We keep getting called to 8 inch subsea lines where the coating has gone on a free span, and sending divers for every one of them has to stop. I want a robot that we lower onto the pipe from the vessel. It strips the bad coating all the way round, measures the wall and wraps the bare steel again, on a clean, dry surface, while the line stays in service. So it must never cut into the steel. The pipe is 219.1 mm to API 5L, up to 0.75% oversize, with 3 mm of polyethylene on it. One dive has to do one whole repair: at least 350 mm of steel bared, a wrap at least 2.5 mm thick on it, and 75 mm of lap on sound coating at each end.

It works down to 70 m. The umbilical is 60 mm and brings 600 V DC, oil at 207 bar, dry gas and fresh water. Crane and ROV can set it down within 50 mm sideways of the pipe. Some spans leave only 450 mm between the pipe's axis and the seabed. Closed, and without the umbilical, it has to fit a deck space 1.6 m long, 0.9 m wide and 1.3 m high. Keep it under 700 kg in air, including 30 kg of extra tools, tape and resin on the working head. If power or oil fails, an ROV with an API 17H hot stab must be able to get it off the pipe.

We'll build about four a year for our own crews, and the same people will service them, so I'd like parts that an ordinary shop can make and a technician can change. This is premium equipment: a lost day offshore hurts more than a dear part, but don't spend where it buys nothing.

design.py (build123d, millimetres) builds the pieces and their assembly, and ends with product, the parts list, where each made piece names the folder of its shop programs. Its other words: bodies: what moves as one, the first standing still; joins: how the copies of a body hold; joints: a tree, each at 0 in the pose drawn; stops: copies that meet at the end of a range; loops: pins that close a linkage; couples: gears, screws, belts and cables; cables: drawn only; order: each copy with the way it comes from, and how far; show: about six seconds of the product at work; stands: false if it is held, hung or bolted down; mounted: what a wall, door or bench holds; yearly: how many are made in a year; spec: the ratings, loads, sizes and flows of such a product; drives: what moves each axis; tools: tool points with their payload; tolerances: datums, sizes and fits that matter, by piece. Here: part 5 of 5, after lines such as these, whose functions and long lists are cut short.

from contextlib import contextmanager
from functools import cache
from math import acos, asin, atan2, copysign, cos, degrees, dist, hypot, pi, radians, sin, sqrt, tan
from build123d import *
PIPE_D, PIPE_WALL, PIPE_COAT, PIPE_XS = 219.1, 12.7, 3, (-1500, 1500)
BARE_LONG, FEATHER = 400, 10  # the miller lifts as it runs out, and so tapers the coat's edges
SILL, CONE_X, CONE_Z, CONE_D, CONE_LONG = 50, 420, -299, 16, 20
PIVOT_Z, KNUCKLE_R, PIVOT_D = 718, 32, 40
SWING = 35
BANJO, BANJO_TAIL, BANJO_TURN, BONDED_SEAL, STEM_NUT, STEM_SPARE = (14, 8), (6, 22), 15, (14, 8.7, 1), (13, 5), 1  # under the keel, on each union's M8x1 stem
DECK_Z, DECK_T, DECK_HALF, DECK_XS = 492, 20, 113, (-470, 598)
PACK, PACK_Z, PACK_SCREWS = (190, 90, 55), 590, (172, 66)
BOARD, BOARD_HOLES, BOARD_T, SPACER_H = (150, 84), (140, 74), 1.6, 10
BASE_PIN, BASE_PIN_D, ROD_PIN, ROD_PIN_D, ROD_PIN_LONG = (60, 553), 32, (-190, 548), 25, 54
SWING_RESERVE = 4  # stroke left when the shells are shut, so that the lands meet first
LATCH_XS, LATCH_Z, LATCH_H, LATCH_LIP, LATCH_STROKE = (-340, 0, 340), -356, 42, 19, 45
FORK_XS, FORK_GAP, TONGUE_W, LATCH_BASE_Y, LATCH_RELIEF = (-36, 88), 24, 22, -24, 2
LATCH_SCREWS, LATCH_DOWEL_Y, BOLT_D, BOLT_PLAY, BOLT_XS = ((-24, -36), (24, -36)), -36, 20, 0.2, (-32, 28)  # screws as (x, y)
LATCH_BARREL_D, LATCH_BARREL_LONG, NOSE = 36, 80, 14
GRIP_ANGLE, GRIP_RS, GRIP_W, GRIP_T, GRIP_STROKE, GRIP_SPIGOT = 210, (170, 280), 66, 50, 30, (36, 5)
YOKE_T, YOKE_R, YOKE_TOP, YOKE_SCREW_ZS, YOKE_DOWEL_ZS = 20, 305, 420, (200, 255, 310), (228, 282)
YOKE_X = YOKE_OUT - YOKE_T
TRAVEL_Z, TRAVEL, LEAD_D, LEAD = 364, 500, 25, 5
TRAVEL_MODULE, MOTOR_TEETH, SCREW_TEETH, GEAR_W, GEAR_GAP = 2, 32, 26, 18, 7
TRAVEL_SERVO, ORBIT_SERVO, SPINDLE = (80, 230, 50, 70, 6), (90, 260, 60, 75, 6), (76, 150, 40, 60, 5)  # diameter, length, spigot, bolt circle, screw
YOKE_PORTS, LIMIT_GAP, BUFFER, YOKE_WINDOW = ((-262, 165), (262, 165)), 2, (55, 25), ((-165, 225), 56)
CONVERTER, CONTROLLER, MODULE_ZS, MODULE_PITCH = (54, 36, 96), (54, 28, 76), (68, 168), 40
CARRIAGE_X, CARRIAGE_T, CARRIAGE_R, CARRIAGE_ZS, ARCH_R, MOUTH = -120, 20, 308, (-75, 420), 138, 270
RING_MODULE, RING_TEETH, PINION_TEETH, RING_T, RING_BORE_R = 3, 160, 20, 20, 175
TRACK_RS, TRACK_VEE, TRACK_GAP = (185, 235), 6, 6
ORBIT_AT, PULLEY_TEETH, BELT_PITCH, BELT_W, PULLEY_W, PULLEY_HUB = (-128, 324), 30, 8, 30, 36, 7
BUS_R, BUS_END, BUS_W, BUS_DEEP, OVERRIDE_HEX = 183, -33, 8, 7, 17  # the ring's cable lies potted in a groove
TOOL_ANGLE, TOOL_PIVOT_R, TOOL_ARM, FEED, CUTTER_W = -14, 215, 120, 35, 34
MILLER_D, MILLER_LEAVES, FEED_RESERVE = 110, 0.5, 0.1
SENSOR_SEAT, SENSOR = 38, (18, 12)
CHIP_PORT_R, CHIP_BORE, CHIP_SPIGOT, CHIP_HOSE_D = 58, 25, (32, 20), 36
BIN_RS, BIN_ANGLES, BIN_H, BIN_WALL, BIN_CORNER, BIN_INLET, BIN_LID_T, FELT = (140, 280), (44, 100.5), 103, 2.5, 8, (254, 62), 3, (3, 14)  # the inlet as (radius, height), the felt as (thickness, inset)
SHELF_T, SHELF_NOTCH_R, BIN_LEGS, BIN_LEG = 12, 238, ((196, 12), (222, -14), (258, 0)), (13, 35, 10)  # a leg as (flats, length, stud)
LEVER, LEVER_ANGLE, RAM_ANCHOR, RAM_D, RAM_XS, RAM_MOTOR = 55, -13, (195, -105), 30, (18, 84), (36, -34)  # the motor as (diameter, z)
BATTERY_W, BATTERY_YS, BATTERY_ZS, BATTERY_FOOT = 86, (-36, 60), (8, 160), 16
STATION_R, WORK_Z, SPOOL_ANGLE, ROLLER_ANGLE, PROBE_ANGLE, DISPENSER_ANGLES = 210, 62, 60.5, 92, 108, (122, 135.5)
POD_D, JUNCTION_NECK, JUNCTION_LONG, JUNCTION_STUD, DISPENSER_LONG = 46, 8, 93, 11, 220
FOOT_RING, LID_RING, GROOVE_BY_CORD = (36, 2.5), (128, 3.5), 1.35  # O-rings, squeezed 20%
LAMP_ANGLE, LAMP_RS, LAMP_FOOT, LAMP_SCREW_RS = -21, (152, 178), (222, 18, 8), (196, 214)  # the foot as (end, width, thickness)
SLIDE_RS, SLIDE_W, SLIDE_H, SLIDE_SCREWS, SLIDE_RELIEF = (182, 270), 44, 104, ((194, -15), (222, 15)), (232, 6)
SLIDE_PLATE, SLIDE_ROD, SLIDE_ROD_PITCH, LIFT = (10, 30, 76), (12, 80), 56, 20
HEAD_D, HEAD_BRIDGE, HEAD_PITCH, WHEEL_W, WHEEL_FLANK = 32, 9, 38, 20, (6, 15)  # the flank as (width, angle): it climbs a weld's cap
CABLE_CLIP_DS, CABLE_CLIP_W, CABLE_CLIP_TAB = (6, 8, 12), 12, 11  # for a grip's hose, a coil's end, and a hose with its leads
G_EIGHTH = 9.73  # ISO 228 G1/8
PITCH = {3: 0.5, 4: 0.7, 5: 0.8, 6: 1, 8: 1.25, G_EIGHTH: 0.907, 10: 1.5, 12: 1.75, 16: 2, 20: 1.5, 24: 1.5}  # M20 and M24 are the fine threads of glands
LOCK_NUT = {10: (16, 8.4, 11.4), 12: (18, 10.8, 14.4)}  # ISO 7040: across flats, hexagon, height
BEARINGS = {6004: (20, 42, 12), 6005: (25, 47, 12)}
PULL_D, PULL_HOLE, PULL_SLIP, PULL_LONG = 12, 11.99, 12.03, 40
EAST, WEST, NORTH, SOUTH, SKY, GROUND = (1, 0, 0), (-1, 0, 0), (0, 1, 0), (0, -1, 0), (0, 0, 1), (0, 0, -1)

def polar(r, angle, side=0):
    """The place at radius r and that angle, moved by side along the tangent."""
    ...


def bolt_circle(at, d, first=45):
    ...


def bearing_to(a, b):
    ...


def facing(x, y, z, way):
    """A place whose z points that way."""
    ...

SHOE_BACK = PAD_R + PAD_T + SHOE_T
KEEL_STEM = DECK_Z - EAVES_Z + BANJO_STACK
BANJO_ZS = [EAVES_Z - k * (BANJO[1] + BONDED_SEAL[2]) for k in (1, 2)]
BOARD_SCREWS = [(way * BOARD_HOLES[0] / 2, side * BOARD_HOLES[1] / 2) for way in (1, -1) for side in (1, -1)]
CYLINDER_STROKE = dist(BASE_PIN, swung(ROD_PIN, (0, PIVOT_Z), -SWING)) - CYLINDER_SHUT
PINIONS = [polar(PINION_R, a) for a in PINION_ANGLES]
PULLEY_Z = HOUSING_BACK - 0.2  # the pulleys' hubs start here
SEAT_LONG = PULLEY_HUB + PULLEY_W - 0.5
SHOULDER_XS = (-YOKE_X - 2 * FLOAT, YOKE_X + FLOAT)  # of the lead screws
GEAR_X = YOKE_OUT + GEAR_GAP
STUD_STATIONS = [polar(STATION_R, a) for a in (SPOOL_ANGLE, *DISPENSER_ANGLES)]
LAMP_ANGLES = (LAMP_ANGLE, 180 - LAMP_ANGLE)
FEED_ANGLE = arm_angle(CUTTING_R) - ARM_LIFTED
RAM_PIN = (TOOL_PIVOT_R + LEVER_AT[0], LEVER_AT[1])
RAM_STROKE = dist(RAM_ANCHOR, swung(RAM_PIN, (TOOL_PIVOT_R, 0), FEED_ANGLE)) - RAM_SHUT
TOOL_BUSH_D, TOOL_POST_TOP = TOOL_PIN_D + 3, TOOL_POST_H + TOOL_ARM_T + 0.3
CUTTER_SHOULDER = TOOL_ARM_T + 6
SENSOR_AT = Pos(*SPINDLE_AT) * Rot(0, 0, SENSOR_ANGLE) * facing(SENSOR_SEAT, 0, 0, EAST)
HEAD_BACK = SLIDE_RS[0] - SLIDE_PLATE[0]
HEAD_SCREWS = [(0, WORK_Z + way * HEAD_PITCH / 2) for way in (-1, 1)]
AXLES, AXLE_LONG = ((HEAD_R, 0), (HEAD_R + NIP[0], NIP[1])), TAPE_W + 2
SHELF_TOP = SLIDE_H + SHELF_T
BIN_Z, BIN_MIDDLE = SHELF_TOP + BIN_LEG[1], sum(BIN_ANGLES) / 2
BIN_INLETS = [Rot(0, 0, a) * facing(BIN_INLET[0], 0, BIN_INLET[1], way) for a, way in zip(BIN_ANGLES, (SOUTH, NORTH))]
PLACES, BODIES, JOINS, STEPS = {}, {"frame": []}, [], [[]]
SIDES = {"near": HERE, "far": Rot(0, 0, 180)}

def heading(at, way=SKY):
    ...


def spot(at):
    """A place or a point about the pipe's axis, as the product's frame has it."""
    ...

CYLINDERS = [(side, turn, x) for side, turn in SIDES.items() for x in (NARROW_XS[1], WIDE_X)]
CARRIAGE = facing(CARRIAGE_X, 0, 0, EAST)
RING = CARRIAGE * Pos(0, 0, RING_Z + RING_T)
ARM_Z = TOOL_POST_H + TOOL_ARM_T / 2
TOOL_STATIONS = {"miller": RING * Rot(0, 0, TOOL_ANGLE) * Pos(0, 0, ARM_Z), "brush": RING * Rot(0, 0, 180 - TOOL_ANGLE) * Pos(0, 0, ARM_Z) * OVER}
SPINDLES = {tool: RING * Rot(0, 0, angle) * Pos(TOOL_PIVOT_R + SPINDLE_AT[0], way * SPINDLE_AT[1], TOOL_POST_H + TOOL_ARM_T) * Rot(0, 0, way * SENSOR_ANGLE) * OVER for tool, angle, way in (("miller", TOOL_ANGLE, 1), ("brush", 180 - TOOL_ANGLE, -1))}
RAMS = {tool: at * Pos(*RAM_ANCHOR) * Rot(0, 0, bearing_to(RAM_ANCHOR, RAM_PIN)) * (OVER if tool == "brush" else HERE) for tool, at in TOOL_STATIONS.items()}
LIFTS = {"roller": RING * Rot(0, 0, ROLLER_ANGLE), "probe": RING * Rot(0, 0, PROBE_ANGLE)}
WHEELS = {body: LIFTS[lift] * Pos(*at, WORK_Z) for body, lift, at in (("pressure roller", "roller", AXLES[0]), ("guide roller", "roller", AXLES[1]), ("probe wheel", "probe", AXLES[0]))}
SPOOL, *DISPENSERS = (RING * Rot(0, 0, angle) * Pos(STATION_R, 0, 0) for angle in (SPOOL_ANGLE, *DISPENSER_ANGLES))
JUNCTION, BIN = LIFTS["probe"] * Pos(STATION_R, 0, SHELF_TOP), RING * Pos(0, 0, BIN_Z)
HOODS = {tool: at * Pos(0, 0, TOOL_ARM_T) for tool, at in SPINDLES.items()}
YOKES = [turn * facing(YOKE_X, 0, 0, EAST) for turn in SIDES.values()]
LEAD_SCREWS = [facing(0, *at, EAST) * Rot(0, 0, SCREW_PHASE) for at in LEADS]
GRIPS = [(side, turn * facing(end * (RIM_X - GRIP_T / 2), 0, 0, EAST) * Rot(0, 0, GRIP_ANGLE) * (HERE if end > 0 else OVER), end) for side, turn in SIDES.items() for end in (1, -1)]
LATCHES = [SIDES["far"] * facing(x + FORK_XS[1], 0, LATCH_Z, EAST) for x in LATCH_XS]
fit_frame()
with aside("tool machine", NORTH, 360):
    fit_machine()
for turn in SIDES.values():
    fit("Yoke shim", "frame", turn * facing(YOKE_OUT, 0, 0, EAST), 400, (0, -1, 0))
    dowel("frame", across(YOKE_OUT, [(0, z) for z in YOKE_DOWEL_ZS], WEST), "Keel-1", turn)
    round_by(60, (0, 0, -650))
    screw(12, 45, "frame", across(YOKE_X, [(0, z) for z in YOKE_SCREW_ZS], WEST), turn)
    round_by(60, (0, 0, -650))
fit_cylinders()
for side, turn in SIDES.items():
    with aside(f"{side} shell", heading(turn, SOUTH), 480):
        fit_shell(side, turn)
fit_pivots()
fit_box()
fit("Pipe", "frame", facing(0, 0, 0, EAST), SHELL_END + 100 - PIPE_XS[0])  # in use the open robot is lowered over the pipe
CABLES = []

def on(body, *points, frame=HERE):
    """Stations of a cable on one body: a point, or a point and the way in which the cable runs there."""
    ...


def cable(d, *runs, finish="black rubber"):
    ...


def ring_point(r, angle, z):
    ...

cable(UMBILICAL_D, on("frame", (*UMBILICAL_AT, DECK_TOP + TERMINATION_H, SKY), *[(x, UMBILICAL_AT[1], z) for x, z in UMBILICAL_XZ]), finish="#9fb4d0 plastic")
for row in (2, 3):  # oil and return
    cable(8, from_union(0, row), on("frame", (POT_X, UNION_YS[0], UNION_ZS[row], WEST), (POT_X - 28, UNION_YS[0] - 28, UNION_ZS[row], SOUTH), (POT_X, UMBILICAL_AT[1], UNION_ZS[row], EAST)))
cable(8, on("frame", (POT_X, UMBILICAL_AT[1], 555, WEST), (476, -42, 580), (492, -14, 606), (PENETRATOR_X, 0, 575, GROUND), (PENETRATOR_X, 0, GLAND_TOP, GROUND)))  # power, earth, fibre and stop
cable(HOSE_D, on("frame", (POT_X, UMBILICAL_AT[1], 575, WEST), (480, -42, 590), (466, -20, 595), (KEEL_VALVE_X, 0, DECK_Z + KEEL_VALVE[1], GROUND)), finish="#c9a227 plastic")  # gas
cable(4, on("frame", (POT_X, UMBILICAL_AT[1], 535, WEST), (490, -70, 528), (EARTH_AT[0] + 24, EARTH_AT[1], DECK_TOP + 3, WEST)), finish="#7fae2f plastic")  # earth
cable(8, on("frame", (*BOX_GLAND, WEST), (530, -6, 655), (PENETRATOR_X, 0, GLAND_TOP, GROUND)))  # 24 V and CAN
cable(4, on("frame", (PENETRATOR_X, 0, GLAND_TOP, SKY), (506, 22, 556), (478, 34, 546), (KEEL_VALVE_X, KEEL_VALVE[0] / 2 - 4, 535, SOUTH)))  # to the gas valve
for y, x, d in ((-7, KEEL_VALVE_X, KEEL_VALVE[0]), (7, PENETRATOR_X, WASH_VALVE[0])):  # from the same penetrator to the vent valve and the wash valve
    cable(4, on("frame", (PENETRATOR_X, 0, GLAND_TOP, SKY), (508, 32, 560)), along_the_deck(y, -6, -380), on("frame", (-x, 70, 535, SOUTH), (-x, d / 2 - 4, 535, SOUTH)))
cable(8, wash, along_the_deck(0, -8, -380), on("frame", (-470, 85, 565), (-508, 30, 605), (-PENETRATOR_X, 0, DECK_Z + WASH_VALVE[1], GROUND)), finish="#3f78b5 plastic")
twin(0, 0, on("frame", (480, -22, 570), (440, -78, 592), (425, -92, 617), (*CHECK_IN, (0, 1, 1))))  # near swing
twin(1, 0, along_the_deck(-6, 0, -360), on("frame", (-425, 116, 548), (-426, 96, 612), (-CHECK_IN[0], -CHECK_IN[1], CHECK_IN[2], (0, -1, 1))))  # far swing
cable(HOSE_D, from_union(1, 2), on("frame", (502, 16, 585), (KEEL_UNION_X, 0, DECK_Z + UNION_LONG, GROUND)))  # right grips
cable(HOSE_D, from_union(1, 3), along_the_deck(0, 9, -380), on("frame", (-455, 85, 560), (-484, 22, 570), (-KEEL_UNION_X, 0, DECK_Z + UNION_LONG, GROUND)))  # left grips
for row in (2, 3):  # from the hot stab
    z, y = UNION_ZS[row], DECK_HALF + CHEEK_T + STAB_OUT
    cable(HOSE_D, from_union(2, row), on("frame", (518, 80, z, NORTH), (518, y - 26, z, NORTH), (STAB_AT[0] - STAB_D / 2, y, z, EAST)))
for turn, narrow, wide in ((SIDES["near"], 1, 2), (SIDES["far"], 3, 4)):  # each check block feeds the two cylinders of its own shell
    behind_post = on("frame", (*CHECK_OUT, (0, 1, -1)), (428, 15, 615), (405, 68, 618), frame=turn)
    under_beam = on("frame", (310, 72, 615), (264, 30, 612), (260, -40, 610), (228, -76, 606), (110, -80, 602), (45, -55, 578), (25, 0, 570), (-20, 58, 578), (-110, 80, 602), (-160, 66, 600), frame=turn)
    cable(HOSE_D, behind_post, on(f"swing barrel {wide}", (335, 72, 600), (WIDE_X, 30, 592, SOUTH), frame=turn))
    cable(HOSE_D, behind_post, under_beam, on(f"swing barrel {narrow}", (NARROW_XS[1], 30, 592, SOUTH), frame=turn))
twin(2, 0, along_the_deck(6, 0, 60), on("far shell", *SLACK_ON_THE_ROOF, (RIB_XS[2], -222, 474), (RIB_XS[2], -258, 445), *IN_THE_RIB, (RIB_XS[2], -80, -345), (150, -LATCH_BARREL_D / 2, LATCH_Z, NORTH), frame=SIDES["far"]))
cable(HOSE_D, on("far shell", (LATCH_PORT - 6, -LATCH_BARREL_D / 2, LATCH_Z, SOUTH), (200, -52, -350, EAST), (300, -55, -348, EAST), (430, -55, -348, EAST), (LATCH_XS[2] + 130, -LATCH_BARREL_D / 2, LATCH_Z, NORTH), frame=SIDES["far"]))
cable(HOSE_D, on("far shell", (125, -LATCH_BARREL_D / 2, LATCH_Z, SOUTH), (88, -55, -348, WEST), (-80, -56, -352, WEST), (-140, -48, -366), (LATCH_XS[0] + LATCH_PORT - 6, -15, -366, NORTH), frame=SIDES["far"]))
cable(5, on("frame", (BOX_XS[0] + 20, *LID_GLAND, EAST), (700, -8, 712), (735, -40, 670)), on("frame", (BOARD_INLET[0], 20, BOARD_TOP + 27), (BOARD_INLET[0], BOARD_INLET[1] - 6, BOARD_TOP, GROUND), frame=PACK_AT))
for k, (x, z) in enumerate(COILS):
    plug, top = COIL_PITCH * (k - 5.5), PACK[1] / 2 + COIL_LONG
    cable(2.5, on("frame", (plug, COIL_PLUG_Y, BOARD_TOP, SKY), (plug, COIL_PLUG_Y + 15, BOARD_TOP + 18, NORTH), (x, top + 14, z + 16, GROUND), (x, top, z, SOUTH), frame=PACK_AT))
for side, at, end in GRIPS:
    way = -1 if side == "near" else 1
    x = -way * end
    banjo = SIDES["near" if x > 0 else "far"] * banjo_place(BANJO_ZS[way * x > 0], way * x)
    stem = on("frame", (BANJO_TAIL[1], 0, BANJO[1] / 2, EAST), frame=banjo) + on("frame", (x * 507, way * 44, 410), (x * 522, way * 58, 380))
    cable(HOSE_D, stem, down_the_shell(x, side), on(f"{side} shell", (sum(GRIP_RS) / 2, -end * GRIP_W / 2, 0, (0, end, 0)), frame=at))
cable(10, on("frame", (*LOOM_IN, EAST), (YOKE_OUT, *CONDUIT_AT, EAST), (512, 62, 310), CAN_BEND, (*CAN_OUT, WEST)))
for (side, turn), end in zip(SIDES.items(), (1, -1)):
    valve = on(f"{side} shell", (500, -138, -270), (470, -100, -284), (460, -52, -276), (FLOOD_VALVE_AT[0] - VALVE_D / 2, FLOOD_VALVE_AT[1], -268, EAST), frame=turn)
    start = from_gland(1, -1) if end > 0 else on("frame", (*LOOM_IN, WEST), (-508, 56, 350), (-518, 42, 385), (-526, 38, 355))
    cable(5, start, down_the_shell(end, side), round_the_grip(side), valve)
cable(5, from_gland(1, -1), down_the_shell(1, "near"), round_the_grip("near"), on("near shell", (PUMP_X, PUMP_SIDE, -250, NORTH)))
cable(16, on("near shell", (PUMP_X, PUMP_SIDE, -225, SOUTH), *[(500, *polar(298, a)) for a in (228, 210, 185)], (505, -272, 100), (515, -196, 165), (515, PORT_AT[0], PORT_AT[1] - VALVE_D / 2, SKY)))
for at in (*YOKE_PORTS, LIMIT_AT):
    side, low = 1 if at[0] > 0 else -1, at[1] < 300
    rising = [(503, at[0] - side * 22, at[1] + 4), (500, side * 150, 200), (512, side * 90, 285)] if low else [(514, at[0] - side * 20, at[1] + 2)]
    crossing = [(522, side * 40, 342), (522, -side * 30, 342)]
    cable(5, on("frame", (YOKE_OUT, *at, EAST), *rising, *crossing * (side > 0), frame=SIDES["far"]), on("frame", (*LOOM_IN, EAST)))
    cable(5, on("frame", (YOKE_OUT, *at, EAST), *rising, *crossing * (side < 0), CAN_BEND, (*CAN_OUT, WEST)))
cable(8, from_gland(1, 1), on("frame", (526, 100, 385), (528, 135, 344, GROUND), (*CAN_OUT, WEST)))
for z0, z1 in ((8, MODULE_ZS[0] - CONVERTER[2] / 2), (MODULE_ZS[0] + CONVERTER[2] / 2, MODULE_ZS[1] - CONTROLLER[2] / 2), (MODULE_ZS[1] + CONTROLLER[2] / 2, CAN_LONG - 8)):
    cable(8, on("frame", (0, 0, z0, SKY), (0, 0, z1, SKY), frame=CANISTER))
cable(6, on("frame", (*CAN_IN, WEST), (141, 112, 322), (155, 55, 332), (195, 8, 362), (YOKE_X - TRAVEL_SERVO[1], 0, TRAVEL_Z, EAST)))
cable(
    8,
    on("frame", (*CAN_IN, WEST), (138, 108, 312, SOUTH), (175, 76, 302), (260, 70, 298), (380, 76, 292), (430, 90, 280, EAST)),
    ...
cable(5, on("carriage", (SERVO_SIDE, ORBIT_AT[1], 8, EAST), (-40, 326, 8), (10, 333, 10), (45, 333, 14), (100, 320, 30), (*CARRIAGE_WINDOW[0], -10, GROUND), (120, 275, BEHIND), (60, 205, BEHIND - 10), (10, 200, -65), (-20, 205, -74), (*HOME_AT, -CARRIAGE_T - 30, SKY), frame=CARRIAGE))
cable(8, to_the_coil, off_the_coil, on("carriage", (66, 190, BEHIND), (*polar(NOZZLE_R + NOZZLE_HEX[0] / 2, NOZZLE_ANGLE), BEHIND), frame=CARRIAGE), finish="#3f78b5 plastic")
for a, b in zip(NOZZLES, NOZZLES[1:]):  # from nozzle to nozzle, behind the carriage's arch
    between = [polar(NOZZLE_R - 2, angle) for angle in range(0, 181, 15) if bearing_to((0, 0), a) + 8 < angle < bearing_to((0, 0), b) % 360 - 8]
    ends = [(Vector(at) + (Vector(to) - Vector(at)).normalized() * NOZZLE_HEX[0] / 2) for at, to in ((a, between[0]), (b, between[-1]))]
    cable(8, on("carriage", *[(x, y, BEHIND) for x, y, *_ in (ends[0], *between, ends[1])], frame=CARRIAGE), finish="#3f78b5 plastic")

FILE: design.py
# On the ring
BUS_Z, BATTERY_Z = -BUS_DEEP / 2, TOOL_POST_TOP + BATTERY_ZS[0]
PLUG_Z, RISER_ANGLE = SHELF_TOP + 24, 118.5


def junction_plug(angle, z=PLUG_Z):
    """A cable's start on the junction's side, at that angle from outward."""
    return on("ring", (*polar(POD_D / 2, angle), z - SHELF_TOP, (*polar(1, angle), 0)), frame=JUNCTION)


def backward(run):
    return [(body, point, way and -way) for body, point, way in reversed(run)]


for way, riser, r, z in ((1, RISER_ANGLE, BUS_R, PLUG_Z), (-1, 180 - RISER_ANGLE, BUS_R - 7, PLUG_Z + 14)):  # from each battery along the groove to the junction: power, standby, contactor and lamp
    steps = round((riser - BUS_END) / 5)
    groove = [ring_point(BUS_R, BUS_END + 8 + k * (riser - BUS_END - 12) / steps, BUS_Z) for k in range(steps + 1)]
    rise = [ring_point(BUS_R - 1, riser - 0.8, 3), ring_point(r, riser, 24), ring_point(r, riser, z - 30)]
    points = [ring_point(BUS_R, BUS_END, BATTERY_Z), ring_point(BUS_R, BUS_END, 24), ring_point(BUS_R, BUS_END + 3, 3), *groove, *rise]
    cable(6, on("ring", *[(way * x, y, z) for x, y, z in points], frame=RING), backward(junction_plug(135, z)))
    cable(4, on("ring", (LAMP_RS[1], 0, 85, EAST), (LAMP_RS[1] + 12, -way * 4, BATTERY_Z, SKY), frame=RING * Rot(0, 0, LAMP_ANGLES[way < 0])))
for (tool, hood), inlet, angles in zip(HOODS.items(), BIN_INLETS, ((28,), (154, 140, 125, 114))):  # the chip hoses are corrugated, bend to their own diameter, and are clipped on their spigots
    arch = [ring_point(BIN_INLET[0] + 6, a, BIN_Z + BIN_INLET[1] - 18 * (k == 0)) for k, a in enumerate(angles)]
    cable(CHIP_HOSE_D, on(f"{tool} arm", (-CHIP_PORT_R, 0, -CHIP_SPIGOT[1], GROUND), frame=hood), on("ring", *arch, frame=RING), on("ring", (0, 0, CHIP_SPIGOT[1], GROUND), frame=BIN * inlet))

for (tool, spindle), way in zip(SPINDLES.items(), (1, -1)):
    cable(8, on("ring", (way * 231, -74, 215, (way * 0.42, 0.91, 0)), (way * 250, -20, 225), frame=RING), on(f"{tool} arm", (way * 238, 18, 212), (way * 215, 39, 205, (-way, 1, 0)), frame=RING))
    cable(4, on("ring", (50, way * 40, BATTERY_Z - ARM_Z, GROUND), frame=RAMS[tool]), on(f"{tool} ram", (50, way * RAM_MOTOR[0] / 2, RAM_MOTOR[1], (0, -way, 0)), frame=RAMS[tool]))
cable(3, on("miller arm", (0, SENSOR[0] / 2, 8, NORTH), (0, 30, 10, NORTH), (0, 42, 0, GROUND), frame=TOOL_STATIONS["miller"] * Pos(TOOL_PIVOT_R, 0, 0) * SENSOR_AT))
POD_OUT = STATION_R + POD_D / 2
for angle in DISPENSER_ANGLES:
    between = [ring_point(252, a, PLUG_Z) for a in range(PROBE_ANGLE + 8, round(angle) - 3, 12)]
    cable(4, junction_plug(20), on("ring", *between, (*ring_point(POD_OUT, angle, PLUG_Z), (*polar(-1, angle), 0)), frame=RING))
for at, way in zip(LIFTS.values(), (1, -1)):  # down through the shelf's notch
    cable(4, junction_plug(-30), on("ring", ring_point(254, (ROLLER_ANGLE + PROBE_ANGLE) / 2, SHELF_TOP), frame=RING), on("ring", (252, way * SLIDE_W / 2, 75, (0, -way, 0)), frame=at))
PROBE_BOW = on("ring", (HEAD_BACK - LIFT, 0, PLUG_Z - 5, GROUND), frame=LIFTS["probe"])  # slack for the lift
cable(4, junction_plug(180, PLUG_Z + 30), PROBE_BOW, on("probe head", (HEAD_BACK - HEAD_BRIDGE / 2, 0, WORK_Z + HEAD_PITCH / 2 + 8, GROUND), frame=LIFTS["probe"]))

# ---------------------------------------------------------------- product

GREY, DARK, ANODISED, STEEL = "#8f9aa3 paint", "#2b3037 paint", "#565b61 anodised", "stainless steel"
ALUMINIUM, PLATE, STAINLESS = "aluminium 6061-T6", "aluminium 5052-H32", "stainless steel 316"
# The seals are 40 Shore A and take 9 kN m to squeeze; the pads are 70 Shore A
BRONZE, ACETAL, NBR = "phosphor bronze", "acetal (POM)", "rubber NBR"


def made(material, finish, *names, **more):
    return {name: {"folder": name.lower().replace(" ", "_"), "material": material, "finish": finish, **more} for name in names}


def thread(male, d, z0, z1, at=(0, 0)):
    return {"male": male, "d": d, "pitch": PITCH[d], "from": [round(v, 2) for v in (*at, z0)], "to": [round(v, 2) for v in (*at, z1)]}


def bought(what, grams, finish=STEEL, threads=(), material=STAINLESS, **more):
    return {"bought": what, "grams": grams, "finish": finish, "material": material, **({"threads": list(threads)} if threads else {}), **more}


def screwed_in(what, grams, finish=STEEL, d=20, nose=YOKE_T):
    return bought(what, grams, finish, [thread(True, d, 0, -nose)])


def servo(name, shaft, what, grams, sizes, seat_end, first=45):
    holes = [thread(False, sizes[4], 0, -14, at) for at in bolt_circle((0, 0), sizes[3], first)]
    return {name: bought(what, grams, DARK, holes), shaft: bought(what, 350, STEEL, [thread(False, 6, seat_end, seat_end - 15)])}


SWING_UNIT = "subsea hydraulic cylinder 63/35 x 95, 210 bar, with rod wiper and position sensor"
LATCH_UNIT = "subsea hydraulic cylinder 25/12 x 45, 210 bar, with end switches"
GRIP_UNIT = "subsea hydraulic block cylinder 32/20 x 35, 210 bar, spring return, with locating spigot and end switches"
FEED_UNIT = "oil-filled ball screw actuator 48 V 20 W, 1.4 kN, 2 kN peak, spring return, with drive, force and position control"
LIFT_UNIT = "oil-filled guided linear actuator 48 V 15 W, two rods in ball bushes, 200 N, 300 N peak, spring return, with drive and force control"
PROBE_UNIT = "dry-coupled ultrasonic wheel probe 5 MHz, wheel 32 x 20, in its fork"
LEAD_UNIT = "lead screw Tr25x5 with machined ends and flanged polymer nut with wipers"
ROLLER_UNITS = {"Pressure roller": "silicone roller 32 x 100 on an axle tapped M5", "Guide roller": "PTFE roller 14 x 100 on an axle tapped M5"}
LEAD_END, LEAD_FOOT = GEAR_X + GEAR_W - 0.5, SHOULDER_XS[0] - BEARINGS[6004][2] + 0.5

PIECES = {
    **made(PLATE, GREY, "Skin"),
    **made(ALUMINIUM, GREY, "Roof", "Right end plate", "Left end plate", "Narrow arm", "Wide arm", "Right collar", "Left collar", "Collar key", "Keel", "Seam strip"),
    **made(ALUMINIUM, GREY, "Rib", "Deck", "Inner post", "Pivot post", "Beam", "Near cheek", "Far cheek", "Box plate", "Box"),
    **made(ALUMINIUM, GREY, "Sill", threads=[{"male": False, "d": 10, "pitch": PITCH[10], "from": [CONE_X, 0, CONE_Z], "to": [CONE_X, -18, CONE_Z]}]),
    **made(ALUMINIUM, ANODISED, "Box lid", "Yoke", "Carriage plate", "Pinion housing", "Tool arm", "Roller fork", "Grip shoe", "Canister tube", "Canister cap"),
    **made(PLATE, "aluminium", "Tray"),
    **made("stainless steel XM-19", STEEL, "Pivot pin", "Short base pin", "Long base pin", "Rod pin", "Long rod pin"),  # hot-rolled bar with a certified yield of at least 725 MPa
    **made(STAINLESS, STEEL, "Latch fork", "Latch tongue", "Rail", "Motor gear", "End washer"),
    **made(STAINLESS, "chrome", "Latch bolt"),  # hard chrome, so that it doesn't gall in the fork
    **made(STAINLESS, STEEL, "Track ring", "Tool post", "Brake washer", "Conduit"),
    **made(STAINLESS, STEEL, "Guide cone", threads=[thread(True, 10, -2 * PITCH[10], -15)]),
    **made(STAINLESS, STEEL, "Spool shaft", threads=[thread(True, 12, -2 * PITCH[12], -18)]),
    **made(STAINLESS, STEEL, "Ring gear", threads=[thread(False, 12, RING_T, 0, STUD_STATIONS[0])]),
    **made(BRONZE, "bronze", "Pinion", "Screw gear"),
    **made(ALUMINIUM, DARK, "Pin cap"),
    **made(ACETAL, "#23262b plastic", "Thrust washer", "Thin thrust washer", "Eye spacer", "Spool", "Saddle", "Landing liner"),
    **made(NBR, "black rubber", "Top seal", "Bottom seal", "Pipe seal", "Key seal", "Grip pad", "Box gasket"),
    **made("FR4", "green", "Valve driver board"),
    **made(ALUMINIUM, GREY, "Lap strip"),
    **made(ALUMINIUM, ANODISED, "Key guide", "Bearing retainer", "Hood", "Ring shelf"),
    **made(PLATE, ANODISED, "Yoke shim", "Hood cover", "Bin lid"),
    **made(STAINLESS, STEEL, "Gear spacer"),
    **made("PA12", "#23262b plastic", "Chip bin", "Cassette", "Cassette lid"),  # dyed black and sealed
    **made("rubber FKM", "black rubber", "Tape lip"),
    **made("felt", "#e6e2d3 plastic", "Filter felt"),  # polyester
    **{name: {"bought": name.replace("Screw", "ISO4762"), "finish": STEEL, "material": STAINLESS} for name in PLACES if name.startswith("Screw M")},
    **{name: {"bought": name.replace("Sunk screw", "ISO10642"), "finish": STEEL, "material": STAINLESS} for name in PLACES if name.startswith("Sunk screw")},
    **{f"{use} O-ring": {"bought": f"ORING {bore}x{cord}", "finish": "black rubber", "material": "rubber FKM"} for use, (bore, cord) in (("Foot", FOOT_RING), ("Lid", LID_RING))},
    "Insert M4": {"bought": "INSERT M4x8", "finish": "brass", "material": "brass C360"},
    **{f"Lock nut M{d}": {"bought": f"ISO7040 M{d}", "finish": STEEL, "material": STAINLESS} for d in LOCK_NUT},
    **{f"Bearing {n} {ring} ring": bought(f"hybrid ball bearing {n} 2RS for sea water, nitrogen steel rings and ceramic balls", grams, material="stainless steel 420") for n in BEARINGS for ring, grams in (("outer", 42), ("inner", 23))},
    **{name: {"bought": what, "finish": STEEL, "material": STAINLESS} for name, what in (("Set screw", "ISO4026 M6x12"), ("Dowel pin", "ISO2338 8x30"), ("Collar pin", "ISO2338 8x55"), ("Driving pin", "ISO2338 6x16"), ("Washer M12", "ISO7089 M12"))},
    **{f"{use} screw with thread lock": {"bought": "ISO4762 M6x16", "finish": STEEL, "material": STAINLESS} for use in ("Hub", "Lug")},
    "Clip screw with thread lock": {"bought": "ISO4762 M5x10", "finish": STEEL, "material": STAINLESS},
    "Pull dowel": bought("pull dowel ISO8735 12 m6 x 40 with M6 thread, A4", 33, threads=[thread(False, 6, PULL_LONG, PULL_LONG - 12)]),
    "Liner sleeve": bought("compression limiter 6.4 x 8 x 5, A4", 1),
    "Wave spring": bought("wave spring 13 x 24, 4 free, 300 N at 2", 3),  # the lock nut sets the tape's tension, about 35 N on a full roll
    "Hose clip": bought("rubber-lined P-clip 25 x 16, A4", 18),
    **{f"Cable clip {d}": bought(f"rubber-lined P-clip {d} x {CABLE_CLIP_W}, A4", 6) for d in CABLE_CLIP_DS},
    "Earth lug": bought("tinned earth lug 6 mm2 x M6 with toothed washer", 6, "tin", material="copper"),
    "O-ring": {"bought": "ORING 78x3", "finish": "black rubber", "material": NBR},
    "Key 5x12": bought("parallel key DIN6885 A 5 x 5 x 12, A4", 2),
    "Key 6x28": bought("parallel key DIN6885 A 6 x 6 x 28, A4", 8),
    "Pivot bush": bought("flanged fibre composite bush 40 x 44 x 30", 13, "#23262b plastic", material="phenolic laminate"),
    "Tool arm bush": bought("fibre composite bush 20 x 23 x 20", 4, "#23262b plastic", material="phenolic laminate"),
    "Swing cylinder": bought(SWING_UNIT, 3400, GREY),
    "Swing rod": bought(SWING_UNIT, 1900, "chrome"),
    "Latch cylinder": screwed_in(LATCH_UNIT, 480, d=24, nose=NOSE),
    "Latch rod": bought(LATCH_UNIT, 110, "chrome", [thread(True, 8, BOLT_XS[1] - FORK_XS[1], BOLT_XS[1] - FORK_XS[1] - 12)]),
    "Grip cylinder": bought(GRIP_UNIT, 2400),
    "Grip rod": bought(GRIP_UNIT, 270, "chrome", [{"male": True, "d": 12, "pitch": PITCH[12], "from": [SHOE_BACK, 0, 0], "to": [SHOE_BACK - 18, 0, 0]}]),
    "Feed ram": bought(FEED_UNIT, 650, DARK),
    "Feed rod": bought(FEED_UNIT, 130, "chrome"),
    "Check valve block": bought("double pilot-operated check valve with thermal relief, 210 bar, G1/4", 320, GREY),
    "Valve pack": bought("oil-filled valve pack, 210 bar, six 4/3 solenoid valves 24 V 5 W, check valves for latches and grips, shuttle valves for a hot stab", 5200, "aluminium", [thread(False, 3, PACK[2], PACK[2] - 8, at) for at in BOARD_SCREWS], ALUMINIUM),
    "Board spacer": bought("hexagon standoff M3 x 10, male and female", 2, "brass", [thread(True, 3, 0, -6), thread(False, 3, SPACER_H, SPACER_H - 6)], "brass C360"),
    "Hose union": screwed_in("hose union G1/8, 400 bar, with bonded seal", 25, d=G_EIGHTH, nose=8),
    "Keel union": bought("bulkhead hose union G1/8, 400 bar, with M8x1 stem for two banjos", 55, STEEL, [thread(True, G_EIGHTH, 0, -8), thread(True, 8, BANJO_ZS[1] - DECK_Z + 1, -KEEL_STEM) | {"pitch": 1}]),
    "Banjo": bought("banjo hose end M8, 400 bar", 8),
    "Bonded seal": bought("bonded seal M8, 8.7 x 14 x 1, nitrile, 400 bar", 1),
    "Stem nut": bought("nut M8x1, 13 across flats, 5 high, A4", 4, STEEL, [thread(False, 8, 0, STEM_NUT[1]) | {"pitch": 1}]),
    "Hot stab": bought("ROV hot stab receptacle API 17H, dual port, 210 bar", 950),
    "Compensator": screwed_in("oil compensator 0.25 l, 0.7 bar, with quick coupling and bleed", 900, GREY, nose=18),
    "Box relief valve": screwed_in("relief valve 1.5 bar, 20 l/min, from the box to the sea", 120, nose=18),  # it opens when a leak has bottomed the compensator
    "Umbilical termination": bought("umbilical termination for 60 mm cable with bend restrictor, 20 kN, and 5 kN break-away link", 3200, GREY),
    "Penetrator": screwed_in("subsea bulkhead penetrator M24x1.5 with keyed wet-mate plug, 600 V 16 A, with signal and video pins and one fibre", 260, DARK, 24, 20),
    "Anode": bought("zinc anode 120 x 28 x 25, bolt-on", 560, "zinc", material="zinc"),
    **servo("Travel servo", "Travel servo shaft", "oil-filled servo 400 W 600 V with drive, safe torque off, resolver, spring brake and 10:1 planetary gearbox", 4600, TRAVEL_SERVO, LEAD_END - YOKE_X),
    **servo("Orbit servo", "Orbit servo shaft", "oil-filled servo 750 W 600 V with drive, safe torque off, multi-turn absolute encoder, spring brake, ROV override and 40:1 planetary gearbox", 6900, ORBIT_SERVO, SEAT_LONG - PULLEY_Z, 0),
    **servo("Spindle motor", "Spindle shaft", "oil-filled brushless motor 1.6 kW 48 V 3000 rpm with drive, resolver and PTFE lip seal", 3300, SPINDLE, CUTTER_SHOULDER + CUTTER_W - 0.5),
    "Lead screw": bought(LEAD_UNIT, 3100, STEEL, [thread(False, 6, LEAD_END, LEAD_END - 15), thread(False, 6, LEAD_FOOT, LEAD_FOOT + 15)]),
    "Lead nut": bought(LEAD_UNIT, 75, "#e6e2d3 plastic", material=ACETAL),
    "Rail bearing": bought("flanged linear plain bearing 40 x 52 x 112, polymer lined, with wipers", 310, ANODISED, material=ALUMINIUM),
    "Buffer collar": bought("shaft collar 40 x 55 with rubber buffer, cross-drilled 8", 180, DARK),
    "Pulley": bought("timing pulley HTD 30-8M-30, bored 20 with keyway", 520, "aluminium", material=ALUMINIUM),
    "Clamping pulley": bought("timing pulley HTD 30-8M-30 with keyless taper clamping bush 20, 150 N m", 580, "aluminium", material=ALUMINIUM),
    "Belt": bought("timing belt HTD 1160-8M-30, polyurethane", 195, "black rubber", material="TPU"),
    # The tensioner and the V rollers turn on their studs and are drawn as one piece; turning a stud sets the belt, or the ring's play and mesh
    "Belt tensioner": bought("back idler 90 x 36 with sealed bearing on an M10 stud, 6 eccentric", 560, DARK, [thread(True, 10, -2, 12)]),
    "V roller": bought("V guide roller 41 mm with sealed bearing on an eccentric M10 stud", 170, STEEL, [thread(True, 10, -CARRIAGE_T + 2, -CARRIAGE_T - 12)]),
    "Coating miller": bought("coating miller 110 x 34 of solid soft bronze, at most 90 HB, bored 16 with keyway", 2250, "bronze", material=BRONZE),  # softer than the pipe
    "Wire brush": bought("stainless wire wheel brush 115 x 34, bored 16 with keyway", 650),
    "Depth sensor": screwed_in("subsea inductive distance sensor 24 V, range 10 mm", 30, DARK, 12, 6),
    "Battery": bought("lithium battery pod 48 V 9 Ah 80 A, depth rated 100 m, with protection board, thermistors, fuse, main contactor, 0.5 A standby output ahead of the contactor, and charging and arming plug", 3000, DARK, material=ALUMINIUM),
    "Lift slide": bought(LIFT_UNIT, 1100, ANODISED, material=ALUMINIUM),
    "Lift plate": bought(LIFT_UNIT, 320, "chrome", [{"male": False, "d": 5, "pitch": PITCH[5], "from": [HEAD_BACK, y, z], "to": [SLIDE_RS[0], y, z]} for y, z in HEAD_SCREWS]),
    "Thickness probe": bought(PROBE_UNIT, 90, DARK),
    "Probe wheel": bought(PROBE_UNIT, 30, "black rubber", material="TPU"),
    **{f"{name} axle": bought(what, 38, STEEL, [thread(False, 5, way * AXLE_LONG / 2, way * (AXLE_LONG / 2 - 11)) for way in (-1, 1)]) for name, what in ROLLER_UNITS.items()},
    "Pressure roller": bought(ROLLER_UNITS["Pressure roller"], 140, "#b5483a plastic", material="silicone"),
    "Guide roller": bought(ROLLER_UNITS["Guide roller"], 23, "#e6e2d3 plastic", material="PTFE"),
    "Tape roll": bought("roll of UV-curing glass repair tape 100 x 38 m with film leader and butyl starter tab, on a notched 38 core", 2000, "#d9d6c3 plastic", material="PA6-GF30"),
    "Resin bladder": bought("bladder compensator 15 ml in a PVC housing, with bleed and 0.1 bar vacuum breaker", 25, "#23262b plastic", material="PVC"),
    "Curing lamp": bought("subsea UV LED curing lamp 395 nm, 48 V 20 W, with driver and thermal cut-out", 220, ANODISED, material=ALUMINIUM),
    "Bin leg": bought("hexagon standoff M6 x 35, male and female, A4", 38, STEEL, [thread(True, 6, 0, -BIN_LEG[2]), thread(False, 6, BIN_LEG[1], BIN_LEG[1] - 15)]),
    "Wash nozzle": screwed_in("flat fan nozzle for water and gas, 2 l/min, slanted 45 degrees, on a swivel M12 lance with two hose ports", 45, d=12, nose=-CARRIAGE_T),
    "Wash valve": screwed_in("subsea wash solenoid valve 24 V 8 W, 16 bar", 280, d=24),
    "Ring junction": bought("subsea junction pod 48 V with ring controller and safety radio on a 0.5 W standby input, two contactor outputs, antenna window, 24 V 3 A converter and laser profiler", 700, DARK, [thread(True, 12, 0, -JUNCTION_STUD), thread(False, 20, JUNCTION_LONG, JUNCTION_LONG - 23)]),
    "Radio": screwed_in("subsea safety radio 2.4 GHz 24 V 2 W with antenna dome", 200, DARK),
    "Dispenser": screwed_in("two-part resin dispenser 250 ml, 24 V 12 W, with static mixer and spray tip, on a swivel stud", 1100, "#c9a227 paint", 12, 18),
    "Camera": screwed_in("subsea camera with LED ring lamp 24 V 6 W", 260, DARK),
    "Sensor head": screwed_in("sensor head for pressure difference, water level, humidity, temperature and gas, 24 V 1 W", 220),
    "Home sensor": screwed_in("subsea inductive sensor 24 V, range 8 mm", 110, nose=CARRIAGE_T + TRACK_GAP - LIMIT_GAP),
    "Limit switch": screwed_in("subsea inductive limit sensor 24 V, range 8 mm on all metals", 160),
    "Gas valve": screwed_in("subsea gas solenoid valve 24 V 8 W", 220),
    "Vent valve": screwed_in("subsea vent solenoid valve 24 V 8 W with ROV paddle override", 380),
    **{name: screwed_in(what, 330, nose=15) for name, what in (("Flood valve", "subsea flood solenoid valve 24 V 8 W, normally open by its spring"), ("Relief valve", "relief valve 0.5 bar, both ways"), ("Discharge valve", "non-return valve for the drain pump"))},
    "Drain pump": bought("submersible drain pump 24 V 60 W, 30 l/min, with strainer", 900),
    # The canister is filled with dielectric oil, but for a gas cushion: it carries the converter's 20 W to the wall and the yoke
    "Converter": bought("DC converter 600 V to 24 V 10 A, with input fuse", 380, "aluminium", [thread(False, 3, 0, 7, (0, way * MODULE_PITCH / 2)) for way in (-1, 1)], ALUMINIUM),
    "Controller": bought("controller 24 V 6 W with fibre port, CAN, two video and five sensor inputs, six 3 A outputs and two-channel stop input", 170, DARK, [thread(False, 3, 0, 7, (0, way * MODULE_PITCH / 2)) for way in (-1, 1)], ALUMINIUM),
    "Pipe": bought("line pipe API 5L, 8 inch, schedule 80, coated", 199000, "#6b4a42 paint", material="mild steel S235", prop=True),
}

JOINTS, LOOPS, COUPLES, STOPS, DRIVES = [], [], [], [], []


def joint(name, kind, on, moves, at, way=SKY, span=None, ends=(), drive=None, **more):
    """ends: the two copies that meet at each end of the span. drive: fixed part, moving part, rated, peak, speed, brake."""
    JOINTS.append({"name": name, "type": kind, "on": on, "moves": moves, "at": spot(at), "axis": heading(at, way), **({"range": [round(v, 2) for v in span]} if span else {}), **more})
    STOPS.extend({"joint": name, "at": round(value, 2), "between": pair} for value, pair in zip(span or (), ends))
    if drive:
        DRIVES.append({"joint": name, "by": drive[:2], **dict(zip(("rated", "peak", "speed", "brake"), drive[2:]))})


def both(fixed, moving, k):
    return [f"{fixed}-{k}", f"{moving}-{k}"]


UNLATCHED = {f"latch {k + 1}": LATCH_STROKE for k in range(len(LATCHES))}
RELEASED = {f"grip {k + 1}": GRIP_STROKE for k in range(len(GRIPS))}
for k, (side, turn) in enumerate(SIDES.items()):
    joint(f"{side} swing", "hinge", "frame", f"{side} shell", turn * Pos(0, 0, PIVOT_Z), WEST, (0, SWING), drive=[*both("Swing cylinder", "Swing rod", 2 * k + 1), 11000, 14000, 4, True], after=UNLATCHED)
for k, (side, turn, x) in enumerate(CYLINDERS, 1):
    at = turn * facing(x, *BASE_PIN, EAST) * Rot(0, 0, bearing_to(BASE_PIN, ROD_PIN))
    joint(f"swing barrel {k}", "hinge", "frame", f"swing barrel {k}", at, GROUND, (0, 25))
    joint(f"swing rod {k}", "slide", f"swing barrel {k}", f"swing rod {k}", at, EAST, (-SWING_RESERVE, CYLINDER_STROKE), [both("Swing rod", "Swing cylinder", k)] * 2)
    LOOPS.append({"between": [f"swing rod {k}", f"{side} shell"], "at": spot(turn * Pos(x, *ROD_PIN)), "axis": list(EAST)})
for k, at in enumerate(LATCHES, 1):
    unit = both("Latch cylinder", "Latch rod", k)
    joint(f"latch {k}", "slide", "far shell", f"latch {k}", at, SKY, (0, LATCH_STROKE), [unit] * 2, [*unit, 7000, 10000, 10, True])
for k, (side, at, _) in enumerate(GRIPS, 1):
    unit = both("Grip cylinder", "Grip rod", k)
    joint(f"grip {k}", "slide", f"{side} shell", f"grip {k}", at * Pos(GRIP_RS[0], 0, 0), EAST, (0, GRIP_STROKE), [[f"Grip pad-{k}", "Pipe-1"], unit], [*unit, 10000, 16000, 5, True])

joint("travel", "slide", "frame", "carriage", CARRIAGE * Pos(0, TRAVEL_Z), SKY, (-TRAVEL / 2, TRAVEL / 2), [["Rail bearing-2", f"Buffer collar-{k}"] for k in (1, 2)], ["Travel servo-1", "Travel servo shaft-1", 2000, 4000, 30, True])
joint("travel rotor", "hinge", "frame", "travel rotor", YOKES[0] * Pos(0, TRAVEL_Z))
for k, at in enumerate(LEAD_SCREWS, 1):
    joint(f"lead screw {k}", "hinge", "frame", f"lead screw {k}", at)
COUPLES += [
    {"follows": "lead screw 1", "drive": "travel", "ratio": -360 / LEAD, "between": ["Lead screw-1", "Lead nut-1"], "unit": True},
    {"follows": "travel rotor", "drive": "lead screw 1", "ratio": -SCREW_TEETH / MOTOR_TEETH, "between": ["Motor gear-1", "Screw gear-1"]},
    {"follows": "lead screw 2", "drive": "travel rotor", "ratio": -MOTOR_TEETH / SCREW_TEETH, "between": ["Screw gear-2", "Motor gear-1"]},
]
joint("orbit", "hinge", "carriage", "ring", RING, drive=["Orbit servo-1", "Orbit servo shaft-1", 300, 600, 36, True])
joint("orbit rotor", "hinge", "carriage", "orbit rotor", CARRIAGE * Pos(*ORBIT_AT))
for k, at in enumerate(PINIONS, 1):
    joint(f"pinion {k}", "hinge", "carriage", f"pinion {k}", CARRIAGE * Pos(*at))
    COUPLES.append({"follows": f"pinion {k}", "drive": "orbit", "ratio": -RING_TEETH / PINION_TEETH, "between": [f"Pinion-{k}", "Ring gear-1"]})
COUPLES.append({"follows": "orbit rotor", "drive": "pinion 1", "between": ["Pulley-2", "Pulley-1"], "belt": "Belt-1"})  # the same belt drives pinion 2
for k, (tool, station) in enumerate(TOOL_STATIONS.items(), 1):
    ram = both("Feed ram", "Feed rod", k)
    joint(f"{tool} feed", "hinge", "ring", f"{tool} arm", station * Pos(TOOL_PIVOT_R, 0, 0), SKY, (0, FEED_ANGLE), drive=[*ram, 60, 85, 2.4, False])
    joint(f"{tool} ram", "hinge", "ring", f"{tool} ram", RAMS[tool], SKY, (-5, 5))
    joint(f"{tool} rod", "slide", f"{tool} ram", f"{tool} rod", RAMS[tool], EAST, (0, RAM_STROKE + FEED_RESERVE), [ram] * 2)
    LOOPS.append({"between": [f"{tool} rod", f"{tool} arm"], "at": spot(station * Pos(*RAM_PIN)), "axis": list(EAST)})
    joint(tool, "hinge", f"{tool} arm", tool, SPINDLES[tool], drive=[*both("Spindle motor", "Spindle shaft", k), 5, 10, 18000, False])
for k, ((tool, at), tip) in enumerate(zip(LIFTS.items(), ("Pressure roller-1", "Probe wheel-1")), 1):
    unit = both("Lift slide", "Lift plate", k)
    joint(f"{tool} lift", "slide", "ring", f"{tool} head", at * Pos(SLIDE_RS[0], 0, WORK_Z), WEST, (0, LIFT), [unit, [tip, "Pipe-1"]], [*unit, 200, 300, 20, False])
for body, at in WHEELS.items():
    joint(body, "hinge", "probe head" if body == "probe wheel" else "roller head", body, at)
joint("spool", "hinge", "ring", "spool", SPOOL * Pos(0, 0, WORK_Z), holds_by=["Brake washer-1", "Spool-1"])

SHUT, OPEN = ({f"{side} swing": angle for side in SIDES} for angle in (0, SWING))
LIFTED, FED = ({f"{tool} feed": round(angle, 2) for tool in TOOL_STATIONS} for angle in (0, FEED_ANGLE))
MILLING, WRAP = (BARE_LONG - CUTTER_W) / 2, TRAVEL / 2  # the tape goes on over the whole travel, 100 further each way than the steel is bared

product = {
    "name": "Subsea pipeline repair robot",
    "yearly": 4,
    "pieces": PIECES,
    "bodies": BODIES,
    "joins": JOINS,
    "joints": JOINTS,
    "stops": STOPS,
    "loops": LOOPS,
    "couples": COUPLES,
    "drives": DRIVES,
    "tools": [{"on": "Ring gear-1", "at": spot(RING * Pos(0, STATION_R, WORK_Z)), "payload_kg": 30}],  # further tools, tape and resin

    # Rails. 600 V DC 8 A from the vessel, by the umbilical, the termination and the right keel penetrator to the canister, and from there to
    # the travel servo (1.5 A peak), the orbit servo (2.8 A) and the converter (0.5 A). Each servo has its drive, feedback and brake output built in, on CAN.
    # 24 V 10 A from the converter (7.7 A with all on), through the controller. Its inputs: radio, right camera and limit switch by their own leads; home sensor by the carriage's lead;
    # left camera, left limit switch and sensor head by the loom in the conduit. Its six outputs: drain pump and near flood valve; far flood valve by the loom; gas, vent and wash valves by the keel penetrator.
    # 24 V 2.5 A of that, back up the same penetrator: valve driver board, which switches the twelve coils of the valve pack and reports on CAN, as the cylinders' sensors do.
    # 48 V 80 A from each battery on the ring, charged on deck: its own spindle (37 A rated, 73 A peak) and feed ram (1 A). Their 860 Wh are about twice what one repair takes.
    # 48 V 5 A from either battery (3 A with all on), by the cable in the ring's groove, to the junction: both lifts, both lamps (their cores return in that cable), and at 24 V the dispensers, probe, depth sensor, profiler and ring camera.
    # 48 V 0.5 A standby from either battery, ahead of its contactor and live once the arming plug is in, by the same cable: ring controller and radio (0.5 W, 12 Wh a day), and the coils of both contactors.
    # Earth: the umbilical's earth core ends on the deck's lug, and goes on in the power cables to the converter and each servo; the vessel monitors the insulation.
    # Oil, 207 bar, from the vessel to the valve pack, with a union for each hose: one valve each for near swing, far swing, latches, right grips and left grips, and one spare.
    # With no power or oil, an ROV frees the robot by the hot stab: one port lets the grips go and draws the latches, the other opens the shells; then its key, through the guide in the right yoke, turns the ring's mouth down.
    # The flood valves spring open without power, so that no suction holds the shells shut, and the vent's paddle lets the gas out first.
    # Gas, from the vessel to the gas valve in the keel; the pump sends the water out by the discharge valve, and the relief valves keep the inside within 0.5 bar of the sea.
    # Wash line, from the vessel by the wash valve to four nozzles on the carriage: fresh water rinses pipe and leader after draining and after brushing, then dry gas blows until the sensor head reads under 50% humidity.
    # The stop button on the vessel has two channels in the umbilical: they take the torque off both servos, dump the oil pressure and silence the radio.
    # Without the radio the batteries' contactors open, and the springs lift all four tools; the ring listens on standby, and closes them on a start command in the drained chamber. The home sensor finds the edge of the ring's mouth, whichever way the ring turns.
    "cables": CABLES,
    "order": STEPS[0],
    "show": [
        {"move": RELEASED, "seconds": 0.2},
        {"move": UNLATCHED, "seconds": 0.2},
        {"move": OPEN, "seconds": 0.8},
        {"move": {"travel": -MILLING} | FED, "seconds": 0.5},
        {"move": {"travel": MILLING, "orbit": -360, "miller": -2160, "brush": 2160}, "seconds": 1.2, "steady": True},
        {"move": {"probe lift": LIFT} | LIFTED, "seconds": 0.2},
        {"move": {"travel": -MILLING, "orbit": -720, "probe wheel": -2160}, "seconds": 1, "steady": True},
        {"move": {"probe lift": 0}, "seconds": 0.1},
        {"move": {"travel": -WRAP, "roller lift": LIFT - PIPE_COAT}, "seconds": 0.2},
        {"move": {"travel": WRAP, "orbit": -1440, "spool": -1440, "pressure roller": -4320, "guide roller": 4320}, "seconds": 1.4, "steady": True},
        {"move": {"travel": 0, "roller lift": 0}, "seconds": 0.4},
        {"move": SHUT, "seconds": 0.8},
        {"move": dict.fromkeys(UNLATCHED, 0), "seconds": 0.2},
        {"move": dict.fromkeys(RELEASED, 0), "seconds": 0.2},
    ],
    "tolerances": {"together": [["Track ring", "Ring gear"], ["Keel", "Yoke"], ["Keel", "Deck"], ["Deck", "Inner post"], ["Deck", "Pivot post"], ["Sill", "Latch fork"], ["Sill", "Latch tongue"]]},
    "stands": False,
    "mounted": ["Pipe-1"],
    "spec": {"grams": 630000, "depth_m": 70, "volts": 600},
}
